Subject: Robot arm for press tending

We build automation cells for moulding and die-casting shops and want our own six-axis industrial robot arm. It takes parts from the press, turns them over and sets them down, three shifts a day, among dust and release spray. We expect to sell 1,000 a year in the middle of the market, so cost matters, but not above reliability.

It must carry 20 kg, gripper included, centred up to 100 mm beyond the tool face and 50 mm off its axis. The tool face must reach 1,700 mm from the base's vertical axis. We need 135° of base swing each way and 160° of fold at the elbow. Loaded speeds are at least 90°/s at the base, 120°/s at shoulder and elbow and 200°/s at the wrist. Repeatability is ±0.1 mm. Held square to the mould faces, the wrist must pass a 250 mm gap, with no loose cables ahead of the elbow. The arm may weigh 260 kg.

The arm must hold its pose when power fails and restart without referencing after a four-week shutdown. The three large joints need solid end stops behind the control's limits. Routine wear parts should be changeable without taking the arm off its foot.

Our separate cabinet supplies 230 V and 5,870 W, and its lines must unplug at the foot. Protection is IP40 for the body and IP54 for the wrist.

Our pedestals have four 20 mm anchor holes on a 350 mm square and 10 mm dowels on a 294 mm square. Our grippers need six M6 on a 40 mm circle, a 16 mm centre bore and a 6 mm pin hole on that circle.

Our works machines, welds, paints and assembles. Foundries, forges, moulders, sheet-metal and gear shops, electronics assemblers and drive makers supply the rest.

The designer's answer:

**What the load asks of each joint**

The worst static case is the arm stretched level. I set 730 mm between shoulder and elbow, 825.5 mm along the forearm with a 100 mm rise, and 164 mm from wrist centre to tool face. With the shoulder 170 mm ahead of the base axis, the tool face reaches 1,895 mm.

The load then hangs 1.83 m from the shoulder: 20 × 9.81 × 1.83 = 359 N m. The links add about 660 N m by my mass estimate, so the shoulder must hold about 1,020 N m. The elbow holds about 360 N m. At the wrist the load's lever is √(264² + 50²) = 269 mm. That makes 53 N m, or about 57 N m with the hand's own weight, on axis 5 or, with the hand bent aside, axis 4. The tool axis sees 20 × 9.81 × 0.05 = 10 N m.

Each kilogram at the wrist costs the shoulder another 15 N m. That settles the large castings: iron up to the lower arm, aluminium from the elbow on.

**One arm beside the shoulder, and a motor at the elbow**

A yoke would load the upper link evenly. Its second cheek, however, would have to clear the shoulder motor, which ends 236 mm from the centre plane. I put a single link on the other side. About 70 kg then hangs 160 mm beside it, a 110 N m sideways moment, so the link is a closed box. It is ductile iron with 7 mm walls; aluminium of the same shape would bend about 2.4 times as far (170 against 70 GPa). At the drive's peak torque the narrow upper part sees about 25 MPa, so stiffness rules.

The elbow could be driven from the shoulder by a parallel rod, which would move an 8 kg motor down. But a rod loses its lever near each dead centre. Staying 20° clear of both leaves 140°, and the brief wants 160°. A motor and reducer on the elbow axis give 185°.

**Reducers that let the tool wander less**

Three arcminutes of play in a planetary box would move the tool face 1.65 mm at full reach. Axes 1 to 3 therefore use bought cycloidal reducers, whose bearings also carry the links. The ratios bring 3,000 rpm motors to the wanted speeds.

- Axis 1: 3 kW through 163.3 to 1 gives 110°/s. The reducer limits it to 980 N m. With an estimated 170 kg m² stretched out, that reaches 90°/s in about 0.27 s.
- Axis 2: 3 kW through 130.4 to 1 gives 138°/s and 1,040 N m, against the 1,020 needed.
- Axis 3: 1.5 kW through 134.3 to 1 gives 134°/s and 540 N m, against 360.

**A wrist that fits between mould halves**

Three wrist motors behind the elbow would need nested shafts and bevel gears. With 0.03 mm of play at 30 mm radius, a last bevel pair lets the load move 0.27 mm. I put the motors near their joints instead. Those of axes 5 and 6 weigh 2.8 kg and cost the shoulder about 41 N m.

Strain wave units drive all three axes. Axis 4 has 750 W through a belt and 66.7 to 1: 270°/s and 76 N m. Axis 5 has 400 W across the fork through 75.6 to 1: 238°/s and 63 N m, against 57. Axis 6 has 200 W inside the tilting body, straight into a 50 to 1 unit on its front: 360°/s and 22 N m. The fork measures 218 mm over its covers and about 160 mm the other way.

**Cables through turning joints**

A loop outside the base would sweep 310° and catch on the cell. Twelve cables instead rise through the hollow centre of axis 1, inside a fixed steel sleeve of 44 mm bore. Below it they lie in a loose spiral that winds and unwinds. With at least 1 m of free cable and 155° each way, the mean twist is 155° a metre; the cables are rated for 360.

Eight cables go on, in sleeved loops outside the shoulder and elbow and up a groove in the lower arm. The wrist has its own harness through the forearm. Over 540 mm, axis 4 twists it by 180°, or 333° a metre. Its slim plugs pass the 29 mm bore of axis 4 one at a time.

**Castings, covers and small parts at 1,000 a year**

The large shapes are sand castings: grey iron for the base, ductile iron for turret and lower arm, A356 for elbow, forearm, fork and tilt body. Welded boxes would need cutting, jigging and straightening for every unit, and would not give the cored hubs in one piece. Castings ask for draft, 2.5 mm of stock on machined faces and openings for the cores. The aluminium is aged to T6 by a supplier.

Flat covers are laser-cut sheet. The elbow dome and wrist covers are moulded ABS, because they are deep and rounded. Pinions are hobbed from case-hardening steel. Motors, reducers, belts, bearings, seals, connectors and the memory cell are bought.

**Stops, brakes and memory**

Rubber buffers stand two degrees beyond the ranges of axes 1 to 3. The drive's peak of 2,450 N m acts on the base stop 170 mm from the axis, which makes 14.4 kN.

Each motor has a spring brake. At the shoulder it holds 12 × 130.4 = 1,565 N m and at the elbow 8 × 134.3 = 1,074 N m. Absolute encoders keep their count from a 4 Ah cell; at 0.6 mA it lasts about 6,600 hours.

**Building and servicing it**

The turret gets its centre gear and reducer, goes down onto the base and is bolted from below. The shoulder reducer and both large motors follow, then the lower arm. Elbow and wrist are built on benches, so their belts are set before they go on the arm. Dowels clock the joints. The harness is then threaded and its spiral laid through the open bottom.

The axis 4 belt is reached through a hand hole in the elbow, after the wrist is unbolted and its plugs are drawn out through the forearm. The axis 5 belt lies under a wrist cover. The cell is changed with the cabinet on, which then supplies the encoders.

**Check against the brief**

- Load of 20 kg at the stated offsets: met statically on axes 1 and 3 to 6. To be tested at the shoulder, which has only about 2 % in hand at full stretch, on estimated masses. Heating over three shifts is to be tested, and the life of reducers and belts worked out.
- Reach: met, 1,895 mm against 1,700.
- Base swing and elbow fold: met, ±155° against ±135° and 185° against 160°.
- Speeds: met by gearing at 3,000 rpm, 110, 138 and 134°/s, and 238°/s at the slowest wrist axis, against 90, 120, 120 and 200.
- Repeatability: to be tested. On reversal, the backlash drawn in axis 1's gears alone moves the tool face 0.2 × (1/36 + 1/90) / 36.75 × 1,895 = 0.4 mm, so they must be paired closer or points approached from one side.
- Mould gap: met, 218 mm of 250 when square, or 164 + 81 = 245 mm with the hand bent at right angles, before any gripper. Rolled to its diagonal, the wrist needs about 260 mm.
- No loose cables ahead of the elbow: met for the arm's own cables, missed for the gripper's. No way is provided inside for the gripper's lines, which must be clipped along the outside. They need a way through forearm and wrist and a hollow axis 6; the bores, and the hand's added width, length and weight, have to be worked out. As 1.3 kg more at the wrist would use up the shoulder's last 20 N m, the lower arm must also be shortened, out of the 195 mm of spare reach.
- Mass: met, 230 kg against 260.
- Holding without power: met by the brakes, the tightest at the shoulder with 1,565 N m against 1,020.
- Four-week shutdown: met, 6,600 hours against 672.
- End stops: missed at full speed. They are fitted on all three joints, but to be tested at the drives' peak torque, where I estimate that the buffers use 9 mm of their 10 mm travel. They do not absorb a full-speed crash: I estimate over 300 J against about 110 J per buffer. The control's limits must prevent that, yet the stops are there for when these fail: each joint needs longer buffers and stronger seats, which may use up spare swing and fold. They must be worked out for its full-speed energy with the drive still pushing, which on the base adds 14 J for each millimetre of travel. None of the changes asked for in this list is in the model that follows yet, and all of them hold up its release.
- Wear parts: met for belts and cell. Missed for the main harness, because its spiral is reached only from under the base. The base needs a covered side opening through which the spiral and its clip can be reached; its size and the loss of stiffness have to be worked out.
- Supply: 230 V met. All axes at rated torque and full speed together would deliver about 6.5 kW, before losses, so 5,870 W is to be tested on your cycle. The control in your cabinet must cap the total draw at that figure, which isn't in the model and has to be agreed with you. It may slow moves of several axes at once, and hard starts of the shoulder alone: its drive's peak of 2,600 N m at 138°/s makes 6.3 kW.
- IP40 and IP54: to be tested.
- Release spray: not shown. Some agents crack ABS, so the covers' plastic has to be tried in yours, and changed if it cracks.
- Unplugging at the foot, pedestal holes and gripper pattern: met by the base's connector, its 350 and 294 mm squares and the flange's 40 mm circle.
- Cost: not costed; suppliers' quotes are needed before release.

The base spiral also needs a life test. Cables that take a partial set may see local peaks near 385° a metre, over the rated 360, so it first needs more free cable or a cable rated for more twist. The wrist harness already averages 333°: its peaks have to be worked out too, and its coil lengthened if they pass 360°.

design.py (build123d, millimetres) builds the pieces and their assembly, and ends with product, the parts list, where each made piece names the folder of its shop programs. Its other words: bodies: what moves as one, the first standing still; joins: how the copies of a body hold; joints: a tree, each at 0 in the pose drawn; couples: gears, screws, belts and cables; cables: drawn only; order: each copy with the way it comes from, and how far; show: about six seconds of the product at work; stands: false if it is held, hung or bolted down; mounted: what a wall, door or bench holds; yearly: how many are made in a year; spec: the ratings, loads, sizes and flows of such a product; drives: what moves each axis; tools: tool points with their payload. Part 1 of 5:

FILE: design.py
"""Six-axis industrial robot arm for 20 kg. Axis 1 is z, the forearm points to -x, and the lower arm lies on the +y side."""
import functools
import math
from typing import NamedTuple

from build123d import *


# ---------------------------------------------------------------- axes
SHOULDER_X, SHOULDER_Z = -170, 494.6
ARM_LENGTH, ELBOW_OFFSET, FOREARM_LENGTH, HAND_LENGTH = 730, 100, 825.5, 164
RANGES = {1: (-155, 155), 2: (-140, 65), 3: (-75, 110), 4: (-180, 180), 5: (-115, 115), 6: (-360, 360)}
OVERRUN = 2  # degrees from the end of a range to its buffer, which takes the drive's peak torque and a slow overrun; at speed the controller's limits stop the arm

# ---------------------------------------------------------------- shop sizes
STOCK, DRAFT, LEAD = 2.5, 1.2, 0.5  # machining stock and draft of castings; lead-in chamfer
EDGE_BREAK = 0.4  # cut edges that a hand meets are broken so much, or tumbled; only the forearm's breaks are drawn
FIT, PRESS = 0.04, 0.03  # play of a pilot, taken off the shaft; interference of a press fit
PITCH = {3: 0.5, 4: 0.7, 5: 0.8, 6: 1, 8: 1.25, 10: 1.5, 12: 1.75}
CLEAR = {3: 3.4, 4: 4.5, 5: 5.5, 6: 6.6, 8: 9, 10: 11, 12: 13.5}
HEAD = {3: 5.5, 4: 7, 5: 8.5, 6: 10, 8: 13, 10: 16, 12: 18}  # ISO 4762
SOCKET = {3: 2.5, 4: 3, 5: 4, 6: 5, 8: 6, 10: 8, 12: 10}
DRILL_POINT = 140
BIG_DOWEL, DOWEL, SMALL_DOWEL, SLIP = (8, 20), (6, 16), (4, 12), 0.1  # ISO 2338, and their play in the hole that they are not pressed into; half of it in a slot
ZERO_PIN, NOTCH, NOTCH_LONG = 5, 3, 8  # the axes are zeroed by a pin through two holes, or by a key laid in two notches
BUSH_THICK, BUSH_SEAT, BUSH_TIGHT, BUSH_GRIP = 10, 8, 1.5, 1  # rubber bushes that grip the cables: free and clamped thickness, oversize in the seat, undersize of the holes


# ---------------------------------------------------------------- bought drive units inside
class Motor(NamedTuple):
    """An AC servo motor: flange face on z = 0, shaft toward +z."""
    name: str
    grams: int
    square: float
    flange: float
    pilot: float
    pilot_high: float
    circle: float
    screw: int
    shaft: float
    shaft_long: float
    key: tuple  # width, length
    body: float
    length: float
    end_screw: int
    sockets: tuple = ()  # power and encoder on the +x side, so far behind the flange face; small motors have them at the rear


SERVO = "AC servo motor {} frame, {}, {} N m, 3000 rpm, 230 V, with shaft seal, 24 V spring brake {} N m and multi-turn absolute encoder"
MOTOR_1 = MOTOR_2 = Motor(SERVO.format(130, "3 kW", 9.55, 12), 11500, 130, 12, 110, 6, 145, 8, 22, 35, (6, 22), 162, 208, 6, (103, 190))
MOTOR_3 = Motor(SERVO.format(130, "1.5 kW", 4.77, 8), 8200, 130, 12, 110, 6, 145, 8, 22, 35, (6, 22), 144, 190, 6, (126, 169))
MOTOR_4 = Motor(SERVO.format(80, "750 W", 2.39, 3.2), 3100, 80, 8, 70, 3, 90, 5, 19, 35, (6, 25), 112, 138, 6)
MOTOR_5 = Motor(SERVO.format(60, "400 W", 1.27, 1.5), 1600, 60, 6, 50, 3, 70, 4, 14, 30, (5, 20), 92, 114, 5)
MOTOR_6 = Motor(SERVO.format(60, "200 W", 0.64, 1.5), 1200, 60, 6, 50, 3, 70, 4, 14, 30, (5, 20), 75, 97, 5)
CAP_D, FIN_LONG, FIN_OUT, SEAM_ANGLE = 92, 135, 74, 124  # encoder cap, corner fins and the seam of the brake cover, on the 130 frame
SOCKET_D, SOCKET_OUT = 26, (96, 68)  # its power and encoder sockets, and their faces from the axis
PLUG_BEND, PLUG_TAIL, PLUG_LONG = 40, 72, 42  # from the socket's face to the bend; from there to the cable; a straight plug
SMALL_SOCKET_D, SMALL_SOCKET_HIGH, SMALL_SOCKET_APART, SMALL_PLUG_BEND, SMALL_PLUG_TAIL = 12, 7, 20, 8, 14
KEY_END = 4  # from the shaft's end
PINION_SLEEVE, PINION_RELIEF, BACKLASH = (36, 8, 39), 4, 0.1  # diameter, from, to, measured from the motor's flange; its corner is relieved for a 50 mm hob
PINION_TEETH_Z = {1: (50, 64), 2: (56, 70), 3: (56, 70)}


class Cycloidal(NamedTuple):
    """A two-stage cycloidal reducer: the seat of its case on z = 0, crank gears toward -z, output face toward +z.
    Its three cranks stand in phase, so the teeth of sun and planet add up to a multiple of three."""
    name: str
    grams: int
    outside: float
    flange: float
    circle: float
    screw: int
    body: float
    carrier: float
    long: float
    bore: float
    out_circle: float
    out_screw: int
    module: float
    sun: int
    planet: int
    pins: int
    gear_z: float


REDUCER_1 = Cycloidal("hollow cycloidal reducer size 100, 36.75 to 1, 980 N m", 17500, 250, 39, 233, 10, 200, 184, 63, 56, 150, 12, 1.5, 48, 33, 52, -17)
REDUCER_2 = Cycloidal("cycloidal reducer size 125, 130.4 to 1, 1225 N m", 13900, 221, 16, 204, 8, 186, 162, 58, 34, 116, 12, 1.25, 17, 55, 40, -21)
REDUCER_3 = Cycloidal("cycloidal reducer size 60, 134 to 1, 600 N m", 8200, 183, 16, 168, 8, 152, 132, 50, 30, 100, 10, 1, 18, 60, 40, -20.5)
CASE_SCREWS, SPIGOT, GEAR_WIDE, CRANK_D, CRANKS = 16, 7, 12, 20, (0, 120, 240)
OUT_ANGLES = [crank + 60 + step for crank in CRANKS for step in (-24, 0, 24)]
OUT_DOWEL_ANGLE = 15  # on the screw circle of each output face


class Wave(NamedTuple):
    """A hollow strain wave unit: the flange's input side on z = 0, output face toward +z."""
    name: str
    grams: tuple
    outside: float
    flange: float
    circle: float
    screw: int
    body: float
    depth: float
    out_z: float
    long: float
    bore: float
    shaft: float
    out_d: float
    out_circle: float
    in_d: float
    in_circle: float
    in_screw: int


REDUCER_4 = Wave("hollow-shaft strain wave reducer size 32 with crossed roller bearing, 50 to 1, 76 N m", (3060, 900, 400), 147, 11, 132, 5, 115, 32.5, 25, 65.5, 36, 44, 97, 72, 54, 45, 4)
REDUCER_5 = Wave("hollow-shaft strain wave reducer size 25 with crossed roller bearing, 80 to 1, 63 N m", (1428, 420, 200), 115, 9, 102, 4, 90, 27.5, 21, 55.5, 29, 35, 76, 57, 42, 35.5, 3)
REDUCER_6 = "hat-type strain wave reducer size 20 with crossed roller bearing and lip seal, 50 to 1, 25 N m"
R6_FIXED_D, R6_FIXED_CIRCLE, R6_RING_D, R6_RING_CIRCLE, R6_SEAT, R6_FACE = 70, 60, 84, 74, 18, 54
R6_CORDS = {"motor": 38, "spline": 49, "output": 26}  # bores of the O-rings that close its grease room
WAVE_RATIO = {4: 50, 5: 80, 6: 50}
BEARING, END_PLAY = (60, 78, 10), 0.4  # 6812
LIP_SEAL = (50, 72, 8)
CORD, CORD_GROOVE = 2, (2.8, 1.5)  # O-rings, and the width and depth of their grooves

# ---------------------------------------------------------------- base
ANCHOR_SQUARE, ANCHOR_D, DOWEL_SQUARE, DOWEL_D = 350, 20, 294, 10
FOOT_OUT, FOOT_IN, FOOT_ROUND, FOOT_HIGH = 204, 137, 45, 36
PLATE_Z, PLATE_WAIST = (10, 28), 189
FLARE = [(177, 26), (166, 48), (152, 82), (139, 119), (130, 152), (126, 177)]  # radius, height
BASE_TOP, BASE_ROOF, BASE_WALL = 183, 158, 12  # roof and wall
BOX_END, BOX_HALF, BOX_Z = 253, 102, (20, 174)
THROAT_Z, BASE_CLIP_AT, BASE_CLIP_TURN = BASE_ROOF - 8, (113, -44), 25  # the roof where the box opens into the base; the harness's clip under it, turned toward the near wall
HOOD_DEEP, HOOD_HALF, HOOD_Z, HOOD_WALL = 49, 98, (90, 171), 5
HATCH_Z, HATCH_HALF, HATCH_THICK = (24, 88), 94, 2
HOOD_SCREWS, HATCH_SCREWS = (170, 56), (170, 46)
SOCKET_24B_Y, SOCKET_24B_HOLES, SOCKET_24B_CUT = 12, (130, 32), (112, 35)  # bulkhead housing of size 24B
EARTH_AT = (63, 130)
GLAND_AT, GLAND_D, GLAND_PITCH = (206, -32), 32, 1.5
CELL_D, CELL_LONG, CELL_Y, CELL_CLAMP_THICK, CELL_SCREWS = 18.5, 50.5, -42, 1.5, 35  # ER18505
CELL_PAD, CELL_LIFT = (30, 15, 5), 3.2  # foam, and what is left of its thickness under the cell
BOTTOM_D, BOTTOM_CIRCLE, BOTTOM_THICK = 366, 352, 2
BASE_PORT, BASE_PORT_Y = (-15, 170), 124  # grease inlet of axis 1
BOARD, BOARD_ROUND, BOARD_Y, BOARD_HOLES, BOARD_PLUG_X, STANDOFF = (68, 40, 1.6), 2, 32, (60, 32), 24, 10
SLEEVE_1_BORE, SLEEVE_1_PILOT, SLEEVE_1_FLANGE, SLEEVE_1_CIRCLE = 44, 58, (82, 6), 70
STOP_X, STOP_HALF, STOP_Z = (-190, -128), 16, (208, 249)
STOP_LEG, STOP_LEG_Z, STOP_SCREW_Z, STOP_BUFFER = (-149, -96), (148, 181), 171, (-170, 229)
STOP_NECK, STOP_PLAY, STOP_HRC = 25, 0.1, 32  # how far the neck spreads under the nose; play on each side in the slot; hardened and tempered
BUFFER = (36, 26, 16)
BUFFER_SCREWS, BUFFER_PLATE, BUTTON = 18, 3, (9.5, 2.75)  # the head of ISO 7380 M5

# ---------------------------------------------------------------- turret
TABLE_SEAT, TABLE_R, TABLE_Z, TABLE_STEP = 243, 146, (252, 267), (138, 276)
GEAR_CASE, GEAR_CASE_ROUND, GEAR_CASE_TOP = 216, 75, 318
SLEEVE_TOP, LEDGE_1_Z, BUSH_1_D, LEDGE_1_BORE = 324, (326, 330), 58, 46  # the cable bush lies on a ledge over the sleeve
RETAINER_1_CIRCLE, RETAINER_1_ANGLE, RETAINER_1_EAR, RETAINER_1_THICK = 76, 30, 13, 6  # its two ears lie clear of the motor's pad, the web and the gusset
WHEEL_TEETH, PINION_1_TEETH = 120, 27
MOTOR_1_OFF = REDUCER_1.module * (WHEEL_TEETH + PINION_1_TEETH) / 2 * math.cos(math.radians(45))
MOTOR_1_Z, MOTOR_1_BLOCK = 348, 50
RING_R, RING_Y, RING_STEP = 130, (3, 63), (95, -12)
MOTOR_2_Y, CASE_2_Y = -28, 50
TURRET_PARTING = 54
GUSSET = [(4, 542), (10, 519), (26, 484), (52, 446), (96, 404), (126, 350), (134, 268)]
TURRET_GLAND, TURRET_GLAND_Y, TURRET_EARTH = (0, 382), 63, (62, 382)
ZERO_2_R, ZERO_2_Y = 138, (38, 61)  # the tab that holds the zero pin
BAR_X, BAR_END, BAR_Z = 72, -181, (265, 282)
DOG_X, DOG_Z, DOG_KNEE = (131, 180), 212, (40, 304)  # width and top of the knee that ties the dog to the gear case
RIM_THREADS, GUSSET_THREAD = [(-140, -19), (-140, 19)], (-4, 551)  # through the turntable's front rim; x and z of the one on top of the gusset
OUTLET_1, OUTLET_2, OUTLET_3 = (-18, 293), (SHOULDER_X, SHOULDER_Z + 80), (48, -25)  # grease comes in beyond each reducer and leaves here
PLUG_1_Y, UPPER_BEARING_Z = 107, 302

# ---------------------------------------------------------------- lower arm, about axis 2
BEAM = [(0, 100, 112, 194), (90, 97, 116, 200), (170, 89, 121, 203), (300, 78, 128, 203), (450, 71, 134, 202), (590, 67, 137, 199), (730, 67, 138, 195)]  # height, half width, inner y, outer y
BEAM_ROUND, ARM_WALL, ARM_PARTING, ARM_OUT = 17, 7, 160, 193
HUB_R, HUB_Y, HUB_WEB = (106, 93), (76, 116), 18
HUB_COVE, HUB_COVE_UP = 10, 20  # the blend from the lower hub into the beam, set off so that it fades out at the sides
HUB_PILOT, SKIRT_GAP = 3.5, 3  # depth of a carrier's pilot, which leaves 1.5 over the reducer's case; gap round the case
HUB_POCKET, HUB_COVER_D, HUB_COVER_CIRCLE, HUB_COVER_THICK = 138, 166, 152, 3
GROOVE_Z, GROOVE_WIDE, GROOVE_Y, CLAMP_Z, CLAMP_SPAN = (125, 620), 40, 178, (215, 535), 66
LUG_2, LUG_2_HALF, LUG_2_Y, BUFFER_2_R = (124, 163), 24, 66, 133
LUG_3, LUG_3_HALF, LUG_3_Y = (107, 143), 11, 76
GROOVE_MOUTH, GROOVE_DRAFT, GROOVE_ROUND = 212, 8, 6
CLAMP_Y, CLAMP_THICK, CLAMP_WIDE, PAD_SQUEEZE, PAD_PLAY, PAD_STUD = 205, 6, 20, 5, 1, 8  # a bar presses the harness's rubber pad into the groove
ARM_EARTH = (42, 165)

# ---------------------------------------------------------------- elbow, about axis 3
ELBOW_FRONT, ELBOW_BACK, ELBOW_HALF, ELBOW_TOP, ELBOW_ROUND, ELBOW_WALL = -183, 18, 71, 229, 28, 7
BARREL_R, BARREL_END, MOTOR_3_Y, CASE_3_Y = 104, 103, 12, 90
COLLAR_R, CASE_4_X = 81, -236
HOOD_4, HOOD_4_STEP = (-209, 37, 220), (-191, 54, 223)  # front, half width, top
PAD_X, PAD_Y, PAD_TOP = (-131, -59), 53, 239
DOME_Y, DOME_DEEP, DOME_R, DOME_WALL, DOME_BLEND = -80, 116, 100, 3, 20
NOSE_AWAY, NOSE_ANGLE, NOSE_R, NOSE_ROOT, NOSE_LOWER = 161, 145, 41, 90, 0.5
DOME_SCREWS = (35, -40, -112)
DOME_RING, DOME_PLAY = 11, 0.5
MOTOR_4_X, BELT_4_X = -162, -191
PLATE_4, PLATE_4_SCREWS, SLOT = (80, 112, 6), (36, 94), 6  # along the belt, across it, thick
LID_Z, LID_HALF, LID_THICK = (112, 226), 68, 3
ELBOW_GLAND = (-16, 128)
WINDOW, WINDOW_D, BELT_COVER_D, BELT_COVER_CIRCLE = (-110, 128), 100, 122, 111  # the hand hole in the far wall, to the belt and the wrist's plugs and clip
HOOD_4_WALL, BELT_4_WAY = 5, (40, 31.5)  # radii of the cored way round the belt, at the reducer and at the motor
FIN_Y, FIN_THICK, FIN_TOP, ELBOW_CLIP_X = -11, 12, 122, -130  # the fin that carries the wrist's socket and the clip in front of it
COUPLING_X, COUPLING_Z, COUPLING_PITCH = (-96, -76, -58), 112, 13  # the plugs' tails, the socket's mouth and its rear
COUPLING_PLUG, COUPLING_NOSE, COUPLING_FOOT, COUPLING_SPOTS = 12, (10, 8), 4, [(-96, 92), (-85, 92)]  # a plug is 18 across its corners
ZERO_4 = (14, 16, 3)  # length, width and height of the zero pads, which lie at the seam, 54 behind the bell

# ---------------------------------------------------------------- forearm, along axis 4 from the reducer's seat
BELL, TUBE_R = [(COLLAR_R, 54), (73, 75), (55, 96)], 52  # radius, length
TUBE_END_R, NECK_R, WRIST_FLANGE, FOREARM_WALL = 41, 56, (326, 340), 6
ADAPTER_D, ADAPTER_FACE, FOREARM_CIRCLE, WRIST_CIRCLE, WRIST_PILOT, SPIGOT_4 = 148, 41, 128, 100, 76, 5
FOREARM_HEADS, SLEEVE_4 = 53, (33, 29, -58)  # outside, bore, rear end
HARD_WASHER, HARD_WASHER_THICK = {6: 11, 8: 15}, 1.6  # ISO 7092, under the screws at both ends
FLANGE_ROOT = 4  # the cast slope from the tube into the wrist flange, in which the seat of the screw heads runs out
FOREARM_HOLE = 10  # of the coarse series, to pass the cutter that faces the wells from behind

# ---------------------------------------------------------------- wrist, about its centre
CHEEK_R, CHEEK_BACK_R, CHEEK_BACK_X, FORK_Y, FORK_GAP, FORK_RIM = 79, 66, 163, (-98, 80), 48.5, 12
CROTCH = [(130, 72, 0), (111, 68, 20), (77, 18, 12)]  # x, z, rounding
FORK_PAD = (148, 25, 77)  # x, half spacing, top
NECK_END = FOREARM_LENGTH + CASE_4_X - WRIST_FLANGE[1]
COVER_HIGH, COVER_ROUND, COVER_WALL, COVER_FLOOR, COVER_INSET = 20, 14, 3, 4, 6.5
GASKET, GASKET_GAP, COVER_COLLAR = (13, 1.5), 1, 6.6  # width and free thickness; collars on the cover set the gap
CASE_5_Y, MOTOR_5_Y, BELT_5_Y = -65, -79, -102
PLATE_5, PLATE_5_SCREWS = (64, 98, 4), (40, 84)
TRUNNION_Y, TRUNNION_D, TRUNNION_CIRCLE, TRUNNION_PILOT, TRUNNION_BORE = 56, 106, 94, 80, 50
SLEEVE_5, SLEEVE_5_SPIGOT, SLEEVE_5_LIP = (48, 42, 60), 70, 2  # outside, bore, outer end
BUSH_5_D, LEDGE_5, RETAINER_5_CIRCLE, RETAINER_5_THICK = 32, (26, 4), 40, 2  # bore and thickness of the ledge under the cable bush
NECK_BUSH_D, NECK_BORE, CLIP_AT, CLIP_Y = 72, 62, (85, -46), 76
ZERO_5_X, ZERO_5_THICK = -85, 12
TILT_SIDE_THREADS, TILT_TOP_THREADS = [(-91, -8), (-91, 8)], [(-72, -13), (-72, 13)]
TILT_HALF, TILT_HIGH, TILT_R, TILT_FRONT = 46.5, 58, 60, -96.5
NOSE_THICK, NOSE_BOSS_D, NOSE_HIGH, NOSE_EDGE = 8, 90, 20, 1
NOSE_SCREWS = [(y, z) for y in (-29, 0, 29) for z in (-50.5, 50.5)]
NOSE_DOWELS = [(-40, -36), (40, 36)]
FLANGE_D, FLANGE_CIRCLE, FLANGE_CENTRE = 92, 40, 16

# ---------------------------------------------------------------- the P-clips of the harnesses
P_CLIP_W = 12  # width of the steel band
P_CLIP_T = 0.8  # thickness of the band
P_CLIP_LINER = 1.5  # thickness of the rubber under the band
P_CLIP_BEND = 1.5  # inner radius of the upper leg's bend
P_CLIP_HOLE = 5.3  # screw hole
P_CLIP_WIDE = 14.4  # width over the rubber


class Clip(NamedTuple):
    """A P-clip: its lower leg on z = 0, the bundle along y, the screw toward +x."""
    d: float  # of the bundle that it holds
    screw: float  # from the bundle's axis to the screw
    end: float  # from the bundle's axis to the legs' end
    run: float  # straight rubber on the lower leg
    arc: float  # how far the rubber goes round the loop

    @property
    def axis(self):
        return self.d / 2 + P_CLIP_LINER + P_CLIP_T


# Each is a size under its bundle: the hand's two cables are 13 across and 33 round, the wrist's four 15.7 across and 46 round, the base's twelve 33 across and 97 round.
FORK_CLIP, ELBOW_CLIP, BASE_CLIP = Clip(10, 13, 19, 5.34, 285), Clip(14, 15, 21, 6.48, 292), Clip(30, 30, 36, 10, 306)  # the base's has long legs, so that a driver clears its loop

# ---------------------------------------------------------------- belts, HTD 5M
BELT_PITCH, BELT_LAND, BELT_BACK, GROOVE_DEEP = 5, 0.572, 1.168, 2.2


class Belt(NamedTuple):
    """A toothed belt from the reducer's pulley, at the origin, to the motor's, on +x."""
    teeth: int
    wide: float
    driven: int
    driver: int

    @property
    def radii(self):
        return [n * BELT_PITCH / math.tau for n in (self.driven, self.driver)]

    @property
    def centres(self):
        (r1, r2), c = self.radii, self.teeth * BELT_PITCH / 2
        for _ in range(20):
            a = math.asin((r1 - r2) / c)
            c = (self.teeth * BELT_PITCH - r1 * (math.pi + 2 * a) - r2 * (math.pi - 2 * a)) / (2 * math.cos(a))
        return c


BELT_4, BELT_5 = Belt(66, 15, 40, 30), Belt(95, 9, 34, 36)


# ================================================================ sketches and features
UP = (Align.CENTER, Align.CENTER, Align.MIN)
DOWN = (Align.CENTER, Align.CENTER, Align.MAX)


def facing(way, at):
    """The plane at that coordinate which looks that way. Its own x is the piece's x, or its y on the planes that look along x."""
    normal = Vector(*[(1 if way[0] == "+" else -1) * (way[1] == a) for a in "XYZ"])
    return Plane(Vector(*[at * (way[1] == a) for a in "XYZ"]), x_dir=(0, 1, 0) if way[1] == "X" else (1, 0, 0), z_dir=normal)


def polar(r, angle):
    return r * math.cos(math.radians(angle)), r * math.sin(math.radians(angle))


def ring(d, count, start=0, about=(0, 0)):
    return [(about[0] + polar(d / 2, start + 360 * k / count)[0], about[1] + polar(d / 2, start + 360 * k / count)[1]) for k in range(count)]


def grid(wide, high, about=(0, 0)):
    return [(about[0] + i * wide / 2, about[1] + j * high / 2) for i in (-1, 1) for j in (-1, 1)]


def motor_spots(motor, about=(0, 0), turn=0):
    return ring(motor.circle, 4, 45 + turn, about)


def outline(*corners):
    """A face through corners (u, v), or (u, v, radius) where one is rounded."""
    with BuildSketch(mode=Mode.PRIVATE) as sketch:
        points = [c[:2] for c in corners]
        area = sum(a[0] * b[1] - a[1] * b[0] for a, b in zip(points, points[1:] + points[:1]))
        Polygon(*(points if area > 0 else points[::-1]), align=None)
        for corner in corners:
            if len(corner) > 2:
                fillet(sketch.vertices().sort_by_distance((*corner[:2], 0))[0], corner[2])
    return sketch.sketch.face()


def rounded(u0, u1, v0, v1, r):
    return outline((u0, v0, r), (u1, v0, r), (u1, v1, r), (u0, v1, r))


def disc(r, at=(0, 0)):
    return Pos(*at) * Face(Wire.make_circle(r))


def oval(r1, r2, away, angle=0):
    """The hull of a circle at the origin and another that lies away at that angle."""
    a = math.degrees(math.acos((r1 - r2) / away))
    p, q = polar(r1, a), (away + polar(r2, a)[0], polar(r2, a)[1])
    low = lambda v: (v[0], -v[1])
    edges = [Edge.make_three_point_arc(p, (-r1, 0), low(p)), Edge.make_line(low(p), low(q)), Edge.make_three_point_arc(low(q), (away + r2, 0), q), Edge.make_line(q, p)]
    return Rot(0, 0, angle) * Face(Wire(edges))


def prism(face, plane, amount, taper=0, edge=0):
    """The face laid on the plane and extruded, with draft, and with its far edge rounded."""
    with BuildPart(mode=Mode.PRIVATE) as body:
        extrude(plane * face, abs(amount), dir=plane.z_dir * math.copysign(1, amount), taper=taper)
        if edge:
            fillet(body.faces().sort_by(Axis(plane.origin, plane.z_dir * amount))[-1].edges(), edge)
    return body.part.solid()


def drafted(face, low, parting, high, edges=(0, 0), taper=DRAFT):
    """A side view (x, z), extruded both ways along y from the parting, with draft."""
    plane = facing("-Y", parting)
    return prism(face, plane, parting - low, taper, edges[0]).fuse(prism(face, plane, parting - high, taper, edges[1])).solid()


def turned(*profile):
    """A body of revolution about z through corners (radius, z) or (radius, z, rounding)."""
    return Solid.revolve(Plane.XZ * outline(*profile), 360, Axis.Z)


def blend(builder, radius):
    """Rounds the edges where the last feature met the body."""
    fillet(builder.edges(Select.NEW), radius)


def upright(plane):
    """-1 where the plane's second axis runs against the piece's. Features are given in the piece's own directions."""
    return -1 if min(plane.y_dir) < -0.999 else 1


def spots_on(plane, spots):
    return [plane.location * Pos(u, v * upright(plane)) for u, v in spots]


def span(plane, within):
    return (*within[:2], *sorted(v * upright(plane) for v in within[2:]))


class Flat(NamedTuple):
    """A face that is milled flat: all that stands up to 'stock' above the plane, within u0, u1, v0, v1."""
    name: str
    plane: Plane
    within: tuple
    stock: float = STOCK + 0.5

    def cutters(self):
        u0, u1, v0, v1 = span(self.plane, self.within)
        return [self.plane * Solid.make_box(u1 - u0, v1 - v0, self.stock, Plane((u0, v0, 0)))]


class Seat(NamedTuple):
    """A round seat with a flat floor, 'deep' under the plane. rough: the opening that is there already. island: a boss that is left standing."""
    name: str
    plane: Plane
    d: float
    deep: float
    spots: tuple = ((0, 0),)
    rough: float = 0
    lead: float = 0
    island: float = 0

    def cutters(self):
        r, inner = self.d / 2, self.island / 2
        mouth = [(r, -self.lead), (r + self.lead, 0)] if self.lead else [(r, 0)]
        tool = turned((inner, -self.deep), (r, -self.deep), *mouth, (inner, 0))
        return [at * tool for at in spots_on(self.plane, self.spots)]


class Pocket(NamedTuple):
    """A pocket or window from u0 to u1 and v0 to v1, with the cutter's round corners."""
    name: str
    plane: Plane
    within: tuple
    deep: float
    corner: float

    def cutters(self):
        return [prism(rounded(*span(self.plane, self.within), self.corner), self.plane, -self.deep)]


class Holes(NamedTuple):
    """Drilled holes, 'deep' at full size under the plane. thread: tapped so deep, d being the thread's size. sink: diameter and depth of a counterbore."""
    name: str
    plane: Plane
    spots: list
    d: float
    deep: float
    thread: float = 0
    sink: tuple = ()
    reamed: float = 0
    pitch: float = 0

    @property
    def drill(self):
        return round(self.d - (self.pitch or PITCH[self.d]) + 0.01, 1) if self.thread else round(self.d - 0.2, 1) if self.reamed else self.d

    def cutters(self):
        r, size = self.drill / 2, self.thread or self.reamed
        steps = [(r, -size)] * (size < self.deep) + [(self.d / 2, -size)] if size else []
        mouth = [(self.d / 2, -self.sink[1]), (self.sink[0] / 2, -self.sink[1]), (self.sink[0] / 2, 0)] if self.sink else [(self.d / 2, 0)]
        tool = turned((0, -self.deep - r / math.tan(math.radians(DRILL_POINT / 2))), (r, -self.deep), *steps, *mouth, (0, 0))
        return [at * tool for at in spots_on(self.plane, self.spots)]


class Notch(NamedTuple):
    """A zero mark: the end mill goes in from 'outside' as far as 'spot'."""
    name: str
    plane: Plane
    spot: tuple
    outside: tuple
    deep: float = NOTCH_LONG

    def cutters(self):
        way = Vector(self.outside) - Vector(self.spot)
        slot = oval(NOTCH / 2, NOTCH / 2, way.length, math.degrees(math.atan2(way.Y * upright(self.plane), way.X)))
        return [spots_on(self.plane, [self.spot])[0] * prism(slot, Plane.XY, -self.deep)]


def reamed(name, plane, spot, d, deep, beyond=1.5):
    """beyond: how much deeper it is drilled."""
    return Holes(name, plane, [spot], d, deep + beyond, reamed=deep)


def dowel_hole(plane, spot, size, play=SLIP, beyond=1.5):
    """For half of a dowel."""
    return reamed("dowel", plane, spot, size[0] + play, size[1] / 2 + 1, beyond)


def dowel_slot(plane, spot, size, about=(0, 0)):
    """For a dowel that stands far from its pilot: the slot points at the pilot, so that it only clocks the joint."""
    at, pilot = [place.position for place in spots_on(plane, [spot, about])]
    half = (size[0] + SLIP / 2) / 2
    return Pocket("dowel slot", Plane(at, x_dir=at - pilot, z_dir=plane.z_dir), (-half - 1, half + 1, -half, half), size[1] / 2 + 1, size[0] / 2 - 0.25)


def mirrored(spot, about=(0, 0)):
    """A spot on a reducer, as it lies on the casting."""
    return about[0] + spot[0], about[1] - spot[1]


def tapped(name, plane, spots, size, thread, pitch=0):
    """Tapped holes, drilled three pitches deeper than their thread."""
    return Holes(name, plane, spots, size, thread + 3 * (pitch or PITCH[size]), thread, pitch=pitch)


def cleared(name, plane, spots, size, deep, sink=0):
    """Clearance holes for cap screws, drilled past the far face, with a counterbore so deep."""
    return Holes(name, plane, spots, CLEAR[size], deep + 1, sink=(HEAD[size] + 1, sink) if sink else ())


def gear(module, teeth):
    """Involute teeth of 20 degrees, one of them on +x."""
    pitch = module * teeth / 2
    base, root, tip = pitch * math.cos(math.radians(20)), pitch - 1.25 * module, pitch + module
    involute = lambda r: math.tan(math.acos(base / r)) - math.acos(base / r)
    half = lambda r: math.degrees((math.pi * module / 2 - BACKLASH) / (2 * pitch) + involute(pitch) - involute(max(r, base)))
    edges = []
    for middle in (360 * k / teeth for k in range(teeth)):
        flanks = [[polar(r, middle + side * half(r)) for r in (root, (root + tip) / 2, tip)] for side in (-1, 1)]
        edges += [Edge.make_three_point_arc(*flanks[0]), Edge.make_three_point_arc(flanks[0][2], polar(tip, middle), flanks[1][2]), Edge.make_three_point_arc(*flanks[1][::-1]),
                  Edge.make_three_point_arc(flanks[1][0], polar(root, middle + 180 / teeth), polar(root, middle + 360 / teeth - half(root)))]
    return Face(Wire(edges))


def meshing(angle, teeth, mate):
    """The turn of a gear that lies at that angle from its mate, which has a tooth on +x."""
    return angle + 180 + (180 + angle * mate) / teeth


def cord_groove(r, z):
    """The corners of an O-ring's groove in a round face, rising."""
    wide, deep = CORD_GROOVE
    return [(r, z - wide / 2), (r + FIT / 2 - deep, z - wide / 2), (r + FIT / 2 - deep, z + wide / 2), (r, z + wide / 2)]


def machine(cuts):
    """Takes each feature, in its turn, out of the part that is being built."""
    for cut in cuts:
        add(cut.cutters(), mode=Mode.SUBTRACT)


# ================================================================ castings: outside with its stock, and the cored rooms
def flare_body(inset, bottom, top):
    points = [(r - inset, z) for r, z in FLARE]
    with BuildPart(mode=Mode.PRIVATE) as body:
        with BuildSketch(Plane.XZ):
            with BuildLine():
                if inset:
                    points = [p for p in points if p[1] < top - 10] + [(points[-1][0] + 1, top - 6)]
                (r0, z0), (r1, z1) = points[0], points[-1]
                Polyline((0, top), (0, bottom), (r0 + 0.8, bottom), (r0, z0))
                Spline(*points)
                RadiusArc((r1, z1), (r1 - 6.3, z1 + 6), -6.5)
                Polyline((r1 - 6.3, z1 + 6), *([(r1 - 7, top)] if top > z1 + 6 else []), (0, top))
            make_face()
        revolve(axis=Axis.Z)
    return body.part


@functools.cache
def base_outside():
    low, high = PLATE_Z
    foot = outline((FOOT_IN, FOOT_IN, 8), (FOOT_OUT, FOOT_IN, 8), (FOOT_OUT, FOOT_OUT, FOOT_ROUND), (FOOT_IN, FOOT_OUT, 8))
    with BuildSketch() as plate:  # a square with hollow sides
        with BuildLine():
            for turn in range(0, 360, 90):
                a, b, c, d = [Vector(p).rotate(Axis.Z, turn) for p in ((FOOT_OUT - 5, -FOOT_IN - 14), (PLATE_WAIST, 0), (FOOT_OUT - 5, FOOT_IN + 14), (FOOT_IN + 14, FOOT_OUT - 5))]
                ThreePointArc(a, b, c)
                Line(c, d)
        make_face()
    with BuildPart() as base:
        add(prism(plate.face(), facing("+Z", low), high - low, 2))
        add(flare_body(0, low, BASE_TOP + STOCK))
        blend(base, 4)
        add(rear_box())
        blend(base, 3)
        for turn in range(0, 360, 90):
            add(prism(Rot(0, 0, turn) * foot, facing("+Z", low), FOOT_HIGH - low, 2, 2))
            add(prism(Rot(0, 0, turn) * foot, facing("+Z", low), -low - STOCK, 2))
        add(prism(disc(23, GLAND_AT), facing("+Z", BOX_Z[1] - 2), 4 + STOCK, 5))
    return base.part


def rear_box():
    lean = (BOX_Z[1] - PLATE_Z[0]) * math.tan(math.radians(DRAFT))
    section = outline((-BOX_HALF, PLATE_Z[0]), (BOX_HALF, PLATE_Z[0]), (BOX_HALF - lean, BOX_Z[1], 10), (lean - BOX_HALF, BOX_Z[1], 10))
    with BuildPart(mode=Mode.PRIVATE) as box:
        add(prism(section, facing("+X", 40), BOX_END + STOCK - 40))
        with Locations((FOOT_OUT - 6, 0, BOX_Z[0])):  # behind the feet the box is clear of the floor
            Box(100, 300, 40, align=(Align.MIN, Align.CENTER, Align.MAX), mode=Mode.SUBTRACT)
    return box.part


@functools.cache
def base_room():
    with BuildPart() as room:
        add(flare_body(BASE_WALL + 1, -10, BASE_ROOF - STOCK))
        add(prism(rounded(12 - BOX_HALF, BOX_HALF - 12, BOX_Z[0] + 10, THROAT_Z, 8), facing("+X", 60), 90))
        add(prism(rounded(12 - BOX_HALF, BOX_HALF - 12, BOX_Z[0] + 10, BOX_Z[1] - 9, 8), facing("+X", 135), BOX_END - 16 - 135))
        for window in ((-74, 74, HATCH_Z[0] + 8, HATCH_Z[1] - 8), (-74, 50, HOOD_Z[0] + 10, HOOD_Z[1] - 10)):  # in the rear wall
            add(prism(rounded(*window, 5), facing("+X", BOX_END - 20), 40))
        add(prism(disc(SLEEVE_1_PILOT / 2 - STOCK), facing("+Z", BASE_ROOF - 10), 60))
        add(prism(rounded(-140, STOP_LEG[1] + 6, -STOP_HALF - 10, STOP_HALF + 10, 5), facing("+Z", BASE_ROOF), STOP_LEG_Z[0] - 8 - BASE_ROOF, 2), mode=Mode.SUBTRACT)  # boss under the stop block
    return room.part


AXIS_2 = Location(Plane((SHOULDER_X, 0, SHOULDER_Z), x_dir=(1, 0, 0), z_dir=(0, 1, 0)))


def stop_plane(axis_at, y, angle, side, offset):
    """The seat of a buffer: 'offset' beyond a lug that stands at 'angle' from upright, looking back at the lug. Its own x points outward."""
    out, on = Vector(math.sin(math.radians(angle)), 0, math.cos(math.radians(angle))), Vector(math.cos(math.radians(angle)), 0, -math.sin(math.radians(angle))) * side
    return Plane(Vector(axis_at[0], y, axis_at[1]) + on * offset, x_dir=out, z_dir=-on)


def stop_lug(plane, r0, r1, thick, stock=0):
    """The side view of the lug behind that seat."""
    corners = [(r0, stock), (r1, stock), (r1, -thick), (r0, -thick - 16)]
    points = [plane.origin + plane.x_dir * r + plane.z_dir * h for r, h in corners]
    return outline(*[(p.X, p.Z, 3) for p in points])


STOPS_2 = [stop_plane((SHOULDER_X, SHOULDER_Z), LUG_2_Y + 12, end + side * OVERRUN, side, LUG_2_HALF + BUFFER[2]) for end, side in zip(RANGES[2], (-1, 1))]
STOPS_3 = [stop_plane((0, 0), LUG_3_Y + 13, 180 - end - side * OVERRUN, -side, LUG_3_HALF + BUFFER[2]) for end, side in zip(RANGES[3], (-1, 1))]


def dog_half(x):
    """The dog under the turntable meets the buffers of the stop block with its flanks."""
    a = math.radians(180 - RANGES[1][1] - OVERRUN)
    return x * math.tan(a) - (STOP_HALF + BUFFER[2]) / math.cos(a)


RETAINER_1_Z, RETAINER_1_SPOTS = LEDGE_1_Z[1] + BUSH_SEAT, ring(RETAINER_1_CIRCLE, 2, RETAINER_1_ANGLE)


@functools.cache
def turret_outside():
    motor_at, part_y, (near, far) = (MOTOR_1_OFF, -MOTOR_1_OFF), TURRET_PARTING, RING_Y
    with BuildSketch() as gusset:
        with BuildLine():
            Spline(*GUSSET)
            FilletPolyline(GUSSET[-1], (-60, GUSSET[-1][1]), (-60, 548), (7, 550), GUSSET[0], radius=3)
        make_face()
    rib = [(-279, 441, 4, 18), (-240, 400, -10, 18), (-196, 356, -22, 19), (-150, 308, -32, 22), (-112, 268, -42, 28)]  # x, z, crest y, width
    with BuildPart() as turret:
        add(turned((0, TABLE_SEAT - STOCK), (126, TABLE_SEAT - STOCK), (127, TABLE_Z[0]), (TABLE_R, TABLE_Z[0], 2), (TABLE_R, TABLE_Z[1], 4), (TABLE_STEP[0], TABLE_Z[1], 2), (*TABLE_STEP, 4), (0, TABLE_STEP[1])))
        half = GEAR_CASE / 2
        add(prism(rounded(-half, half, -half, half, GEAR_CASE_ROUND), facing("+Z", TABLE_Z[1]), GEAR_CASE_TOP - TABLE_Z[1], 3, 12))
        blend(turret, 4)
        add(turned((0, 300), (48, 300), (46, RETAINER_1_Z + STOCK, 5), (0, RETAINER_1_Z + STOCK)))
        blend(turret, 4)
        add(Pos(*motor_at) * turned((0, 257), (57, 257, 10), (57, 310), (0, 310)))
        add(prism(Pos(*motor_at) * rounded(-65, 65, -65, 65, 10), facing("+Z", MOTOR_1_Z + STOCK), -MOTOR_1_BLOCK - STOCK, 0, 3))
        for x in (-BAR_X, BAR_X):
            add(prism(rounded(x - 7.5, x + 7.5, *BAR_Z, 3.5), facing("-Y", -100), -100 - BAR_END))
        add(prism(outline(*[(x, side * dog_half(x), 3) for side in (-1, 1) for x in DOG_X[::-side]]), facing("+Z", DOG_Z), TABLE_Z[1] - 2 - DOG_Z, 0, 2))
        knee = outline((half - 8, TABLE_Z[0] + 4), (DOG_X[1] - 4, TABLE_Z[0] + 4), (DOG_X[1] - 4, TABLE_Z[1], 4), (half, DOG_KNEE[1]), (half - 8, DOG_KNEE[1]))
        add(prism(knee, facing("-Y", DOG_KNEE[0] / 2), DOG_KNEE[0]))
        add(AXIS_2 * turned((0, far), (RING_R - 0.3, far, 3), (RING_R, part_y), (RING_R - 1, near, 10), (RING_STEP[0] + 0.5, near, 2), (*RING_STEP, 5), (0, RING_STEP[1])))
        add(prism(Pos(SHOULDER_X, SHOULDER_Z) * rounded(-67, 67, -67, 67, 26), facing("-Y", RING_STEP[1] + 2), RING_STEP[1] + 2 - MOTOR_2_Y + STOCK, 3))
        add(drafted(outline((-266, 418), (-122, 270), (-48, 270), (-48, 480), (SHOULDER_X, SHOULDER_Z)), near + 1, part_y, far - 1, (3, 3)))
        loft([Plane((x, 0, z), x_dir=(0, 1, 0), z_dir=(1, 0, -1)) * outline((20, -w / 2 - 2), (20, w / 2 + 2), (y, w / 2, 7), (y, -w / 2, 7)) for x, z, y, w in rib])
        add(prism(gusset.face(), facing("-Y", part_y), 8).fuse(prism(gusset.face(), facing("-Y", part_y), -7.5)))
        add(drafted(outline((SHOULDER_X - 20, 618), (SHOULDER_X + 20, 618), (SHOULDER_X + 7, 652, 4), (SHOULDER_X - 7, 652, 4)), ZERO_2_Y[0], part_y, ZERO_2_Y[1]))  # zero tab
        blend(turret, 1.5)
        for plane in STOPS_2:
            add(drafted(stop_lug(plane, BUFFER_2_R - 23, BUFFER_2_R + 19, 26, STOCK), part_y - 6, part_y, LUG_2_Y + 26))
        add([prism(disc(r, spot), facing("-Y", part_y + 5), part_y + 5 - TURRET_GLAND_Y - STOCK, 5) for r, spot in ((24, TURRET_GLAND), (10, TURRET_EARTH))])
        floor = GEAR_CASE_TOP + 3  # the pocket in the web stays above the gear case
        add(prism(outline((-190, 362, 5), (-150, floor, 8), (-66, floor, 8), (-66, 396, 5), (-120, 362)), facing("-Y", far), far - 22, 3), mode=Mode.SUBTRACT)
    return turret.part


@functools.cache
def turret_rooms():
    with BuildPart() as gears:
        add(turned((0, 225), (97, 225), (97, 303, 8), (46, 303), (44, 299), (35, 299), (33, 318), (LEDGE_1_BORE / 2 - STOCK, 318), (LEDGE_1_BORE / 2 - STOCK, 370), (0, 370)))
        add(Pos(MOTOR_1_OFF, -MOTOR_1_OFF) * turned((0, 269), (44, 269, 6), (46, 325), (52, 333), (52, 370), (0, 370)))
    shoulder = AXIS_2 * turned((0, -45), (52, -45), (52, -4), (86, 2, 5), (90, 40), (90, CASE_2_Y + STOCK), (109, CASE_2_Y + STOCK), (109, 80), (0, 80))
    return [gears.part, shoulder]


def beam_section(z, half, inner, outer, wall=0):
    lean = lambda y: half - wall - abs(y - ARM_PARTING) * math.tan(math.radians(2))
    y0, y1, r = inner + wall, outer - wall, BEAM_ROUND - wall
    return facing("+Z", z) * outline((half - wall, ARM_PARTING), (lean(y1), y1, r), (-lean(y1), y1, r), (wall - half, ARM_PARTING), (-lean(y0), y0, r), (lean(y0), y0, r))


def arm_hub(k):
    """The place of the lower (0) or upper (1) hub, z along its axis, and the y of the reducer's output face there."""
    return Location(Plane((0, 0, k * ARM_LENGTH), x_dir=(1, 0, 0), z_dir=(0, 1, 0))), (CASE_2_Y + REDUCER_2.long, CASE_3_Y + REDUCER_3.long)[k]


def groove(grow=0):
    length = GROOVE_Z[1] - GROOVE_Z[0]
    return prism(Pos(0, GROOVE_Z[0]) * oval(GROOVE_WIDE / 2 + 4 + grow, GROOVE_WIDE / 2 + 4 + grow, length, 90), facing("-Y", GROOVE_MOUTH), GROOVE_MOUTH - GROOVE_Y + grow, GROOVE_DRAFT, GROOVE_ROUND + grow)


@functools.cache
def arm_outside():
    with BuildPart() as arm:
        loft([beam_section(*row) for row in BEAM])
        foot, face = HUB_R[0] - HUB_COVE_UP - 2, BEAM[1][2] + 1.5
        add(Pos(0, 0, HUB_COVE_UP) * arm_hub(0)[0] * turned((0, face - HUB_COVE - 1), (foot, face - HUB_COVE - 1), (foot, face, HUB_COVE), (foot + HUB_COVE + 1, face), (foot, face + 6), (0, face + 6)))
        for k, reducer in enumerate((REDUCER_2, REDUCER_3)):
            (place, seat), r, rim = arm_hub(k), HUB_R[k], HUB_Y[k] - STOCK
            skirt, pilot, floor = reducer.body / 2 + SKIRT_GAP - STOCK, reducer.carrier / 2 - STOCK, seat - HUB_PILOT - STOCK
            lean = lambda y: r - abs(y - ARM_PARTING) * math.tan(math.radians(DRAFT))
            add(place * turned((0, rim), (lean(rim), rim, 3.5), (r, ARM_PARTING), (lean(ARM_OUT), ARM_OUT + 5, 9), (0, ARM_OUT + 5)))
            add(place * turned((0, rim - 1), (skirt + 0.5, rim - 1), (skirt - 0.5, floor, 2), (pilot, floor), (pilot - 0.2, seat - STOCK), (0, seat - STOCK)), mode=Mode.SUBTRACT)
        add(prism(rounded(-LUG_2_HALF - 1, LUG_2_HALF + 1, *LUG_2, 8), facing("-Y", 125), 125 - LUG_2_Y + STOCK, DRAFT, 5))
        blend(arm, 5)
        add(prism(rounded(-24, 24, ARM_LENGTH - LUG_3[1] - 4, ARM_LENGTH - LUG_3[0] + 1, 10), facing("-Y", 142), 36, 4, 4))
        blend(arm, 4)
        add(prism(rounded(-LUG_3_HALF - 2.5, LUG_3_HALF + 2.5, ARM_LENGTH - LUG_3[1] - 2, ARM_LENGTH - LUG_3[0] + 0.5, 4), facing("-Y", 142), 142 - LUG_3_Y, DRAFT))
        for z in CLAMP_Z:
            add(prism(rounded(-CLAMP_SPAN / 2 - 13, CLAMP_SPAN / 2 + 13, z - 15, z + 15, 6), facing("-Y", 190), 190 - CLAMP_Y - STOCK, 5))
        add(prism(disc(11, ARM_EARTH), facing("-Y", 198), 198 - CLAMP_Y - STOCK, 5))
        add(groove(), mode=Mode.SUBTRACT)
    return arm.part


@functools.cache
def arm_room():
    with BuildPart() as room:
        loft([beam_section(*row, ARM_WALL) for row in BEAM])
        add(groove(ARM_WALL), mode=Mode.SUBTRACT)
        for k in (0, 1):
            place, seat = arm_hub(k)
            add(place * turned((0, 60), (HUB_R[k] - 1, 60), (HUB_R[k] - 1, seat + HUB_WEB + STOCK), (0, seat + HUB_WEB + STOCK)), mode=Mode.SUBTRACT)
            add(place * turned((HUB_POCKET / 2 - 3, ARM_OUT - 11), (HUB_R[k] - 2, ARM_OUT - 11), (HUB_R[k] - 2, 220), (HUB_POCKET / 2 - 3, 220)), mode=Mode.SUBTRACT)
            add(place * turned((0, seat + HUB_WEB + STOCK), (HUB_R[k] - 10, seat + HUB_WEB + STOCK, 5), (HUB_R[k] - 10, ARM_OUT - 11, 5), (HUB_POCKET / 2, ARM_OUT - 11), (HUB_POCKET / 2, 230), (0, 230)))
    return room.part


def elbow_box(wall=0):
    """The box over the barrel: its side view with draft, cut to its front view."""
    slope = [(ELBOW_FRONT + wall, 7 + wall, 4), (-80, -52 + wall), (ELBOW_BACK + STOCK - wall - 5 * bool(wall), -52 + wall)]
    side = outline((ELBOW_FRONT + wall + 2 * bool(wall), 260), (slope[0][0] + 2 * bool(wall), *slope[0][1:]), *slope[1:], (slope[2][0], 260))
    lean, half, top = ELBOW_HALF * math.tan(math.radians(DRAFT)), ELBOW_HALF - wall, ELBOW_TOP - wall
    front = outline((-half, -70), (half, -70), (half, top - lean, ELBOW_ROUND - wall), (0, top), (-half, top - lean, ELBOW_ROUND - wall))
    with BuildPart(mode=Mode.PRIVATE) as box:
        add(drafted(side, -80, 0, 80))
        add(prism(front, facing("+X", -200), 240), mode=Mode.INTERSECT)
        fillet([e for e in box.edges() if e.center().X < ELBOW_FRONT + wall + 6 and e.center().Z > 14 + wall and abs(e.center().Y) > 1], 3.5 if wall else 6)
    return box.part

def dome_body(grow, low, high, edges=(0, 0)):
    """A barrel over the motor and a nose over its plugs, grown by so much, from y = low out to y = high. With rounded edges, the crease between them is blended too."""
    plane, taper = facing("-Y", low), 2
    with BuildPart(mode=Mode.PRIVATE) as body:
        add(prism(disc(DOME_R + grow), plane, low - high, taper, edges[0]))
        add(prism(oval(NOSE_ROOT + grow, NOSE_R + grow, NOSE_AWAY, NOSE_ANGLE), plane, low - high - (NOSE_LOWER if any(edges) else 0), taper, edges[1]))
        if any(edges):
            fillet([e for e in body.edges(Select.NEW) if high + NOSE_LOWER / 2 < e.center().Y < low - 1], DOME_BLEND - grow)
    return body.part.solid()


AXIS_3 = Location(Plane((0, 0, 0), x_dir=(1, 0, 0), z_dir=(0, 1, 0)))
AXIS_4 = Location(Plane((CASE_4_X, 0, ELBOW_OFFSET), x_dir=(0, 0, 1), z_dir=(-1, 0, 0)))


def hood_4(sizes, wall=0):
    front, half, top = sizes[0] + wall, sizes[1] - wall, sizes[2] - wall
    return prism(outline((-half, ELBOW_OFFSET), (half, ELBOW_OFFSET), (half, top, 27 - wall), (-half, top, 27 - wall)), facing("+X", ELBOW_FRONT + 5 + 3 * wall), front - ELBOW_FRONT - 5 - 3 * wall, 0, 0 if wall else 4)


def zero_pad(start, end):
    return rounded(start, end, -ZERO_4[1] / 2, ZERO_4[1] / 2, 2)


@functools.cache
def elbow_outside():
    lean = lambda y: BARREL_R - abs(y) * math.tan(math.radians(DRAFT))
    with BuildPart() as elbow:
        add(elbow_box())
        add(AXIS_3 * turned((0, DOME_Y + 1), (lean(DOME_Y), DOME_Y + 1), (BARREL_R, 0), (lean(BARREL_END), BARREL_END, 2), (0, BARREL_END)))
        blend(elbow, 3)
        add(dome_body(1.5, -ELBOW_HALF + 4, DOME_Y - STOCK))
        add(AXIS_3 * turned((0, DOME_Y - DOME_RING - STOCK), (DOME_R - 1.5, DOME_Y - DOME_RING - STOCK), (DOME_R - 1, DOME_Y), (0, DOME_Y)))
        add(AXIS_4 * turned((0, -62), (COLLAR_R - 10, -62), (COLLAR_R, -56, 4), (COLLAR_R, STOCK), (0, STOCK)))
        blend(elbow, 2)
        add(hood_4(HOOD_4_STEP))
        add(hood_4(HOOD_4))
        blend(elbow, 2)
        for x in PAD_X:
            add(prism(rounded(x - 5, x + 5, -PAD_Y, PAD_Y, 2), facing("+Z", ELBOW_TOP - 4), PAD_TOP - ELBOW_TOP, 0, 1.5))
            for y in (-PAD_Y, PAD_Y):
                add(prism(disc(9.5, (x, y)), facing("+Z", ELBOW_TOP - 16), PAD_TOP + STOCK - ELBOW_TOP + 16, 3))
                blend(elbow, 2)
        add([prism(disc(r, spot), facing("-Y", ELBOW_HALF - 2), -4 - STOCK, 5) for r, spot in ((23, ELBOW_GLAND), (BELT_COVER_D / 2 + 1, WINDOW))])
        add(prism(zero_pad(CASE_4_X - STOCK, CASE_4_X + ZERO_4[0]), facing("+Z", ELBOW_OFFSET + COLLAR_R - 3), ZERO_4[2] + 3, 3))
        for plane in STOPS_3:
            add(prism(stop_lug(plane, 96, LUG_3[1], 16), facing("-Y", LUG_3_Y - 6), LUG_3_Y - 5 - BARREL_END))
    return elbow.part


@functools.cache
def elbow_rooms():
    nose = polar(NOSE_AWAY, NOSE_ANGLE)
    with BuildPart() as box:
        add(elbow_box(ELBOW_WALL))
        add(AXIS_3 * turned((0, -90), (BARREL_R - 3, -90), (BARREL_R - 3, 90), (0, 90)), mode=Mode.SUBTRACT)
        for side in (-1, 1):  # pads of the motor plate
            add(prism(rounded(side * 51.5 - 13.5, side * 51.5 + 13.5, 150, 200.5, 4), facing("+X", ELBOW_FRONT), MOTOR_4_X - PLATE_4[2] + STOCK - ELBOW_FRONT), mode=Mode.SUBTRACT)
        fin = outline((COUPLING_X[2], 30), (COUPLING_X[2], FIN_TOP, 5), (ELBOW_CLIP_X - 10, FIN_TOP, 5), (ELBOW_CLIP_X - 10, 88, 8), (-90, 30))
        add(prism(fin, facing("-Y", FIN_Y), FIN_THICK), mode=Mode.SUBTRACT)
        add(prism(disc(WINDOW_D / 2, WINDOW), facing("-Y", ELBOW_HALF + 15), 30))
        add(hood_4(HOOD_4, HOOD_4_WALL))
        add(prism(Pos(0, ELBOW_OFFSET) * oval(*BELT_4_WAY, BELT_4.centres, 90), facing("+X", HOOD_4[0] + HOOD_4_WALL), MOTOR_4_X - PLATE_4[2] - 1 - HOOD_4[0] - HOOD_4_WALL))
        add(AXIS_4 * turned((0, -70), (48, -70), (48, -50), (54.5, -36), (54.5, 25), (0, 25)))
        add(prism(disc(29, nose), facing("-Y", -55), 50))
        add(prism(outline((-62.5, LID_Z[0] + 13, 6), (62.5, LID_Z[0] + 13, 6), (62.5, LID_Z[1] - 13, 14), (-62.5, LID_Z[1] - 13, 14)), facing("+X", 0), 45))
    with BuildPart() as barrel:
        add(AXIS_3 * turned((0, -110), (90, -110), (90, -90), (92, -70), (92, MOTOR_3_Y - STOCK, 5), (52, MOTOR_3_Y - STOCK), (52, 23), (90, 25, 6), (90, 62, 6), (73, 68, 6), (73, CASE_3_Y + STOCK), (90, CASE_3_Y + STOCK), (90, 120), (0, 120)))
        add([prism(disc(11, spot), facing("-Y", 20), -16, 5, 3) for spot in motor_spots(MOTOR_3, turn=NOSE_ANGLE)], mode=Mode.SUBTRACT)
    return [box.part, barrel.part]


FOREARM_SPOTS, WRIST_SPOTS = ring(FOREARM_CIRCLE, 6), ring(WRIST_CIRCLE, 6, 30)
FOREARM_DOWEL, WRIST_DOWEL = polar(FOREARM_CIRCLE / 2, 30), polar(WRIST_CIRCLE / 2, 0)


@functools.cache
def forearm_outside():
    back, face = WRIST_FLANGE
    with BuildPart() as forearm:
        with BuildSketch(Plane.XZ):
            with BuildLine():
                Polyline((0, face + SPIGOT_4 + STOCK), (0, 1 - STOCK), (COLLAR_R, 1 - STOCK), BELL[0])
                ThreePointArc(*BELL)
                RadiusArc(BELL[-1], (TUBE_R, BELL[-1][1] + 6), 8)
                Polyline((TUBE_R, BELL[-1][1] + 6), (TUBE_END_R, back - 1.5 - FLANGE_ROOT), (TUBE_END_R + FLANGE_ROOT, back - 1.5), (NECK_R, back - 1.5), (NECK_R, face + STOCK), (WRIST_PILOT / 2 + STOCK, face + STOCK), (WRIST_PILOT / 2 + STOCK, face + SPIGOT_4 + STOCK), (0, face + SPIGOT_4 + STOCK))
            make_face()
        revolve(axis=Axis.Z)
        add(prism(Rot(0, 0, 90) * zero_pad(1 - STOCK, 1 + ZERO_4[0]), facing("+X", COLLAR_R - 3), ZERO_4[2] + 3, 3))
    return forearm.part


@functools.cache
def forearm_room():
    r, seat = ADAPTER_D / 2 - STOCK, ADAPTER_FACE - STOCK
    with BuildPart() as room:
        add(turned((0, -30), (r, -30), (r, seat, 2), (67, seat), (67, 70, 14), (TUBE_R - FOREARM_WALL, 94, 16), (TUBE_END_R - FOREARM_WALL, WRIST_FLANGE[0] - 12), (31, WRIST_FLANGE[0]), (31, 375), (0, 375)))
        add([prism(disc(12, spot), facing("+Z", seat), 60) for spot in FOREARM_SPOTS], mode=Mode.SUBTRACT)
        add(prism(disc(8, FOREARM_DOWEL), facing("+Z", seat), 60), mode=Mode.SUBTRACT)
    return room.part


def cheek(inset=0):
    return oval(CHEEK_R - inset, CHEEK_BACK_R - inset, CHEEK_BACK_X)


def crotch(grow=0):
    """The side view of the gap between the cheeks."""
    upper = [(-100, 90), (CROTCH[0][0] + grow, 90), *[(x + grow, z, r) if r else (x + grow, z) for x, z, r in CROTCH]]
    return outline(*upper, *[(x, -z, *r) for x, z, *r in upper[::-1]])


NECK = Location(Plane((NECK_END, 0, 0), x_dir=(0, 0, 1), z_dir=(1, 0, 0)))
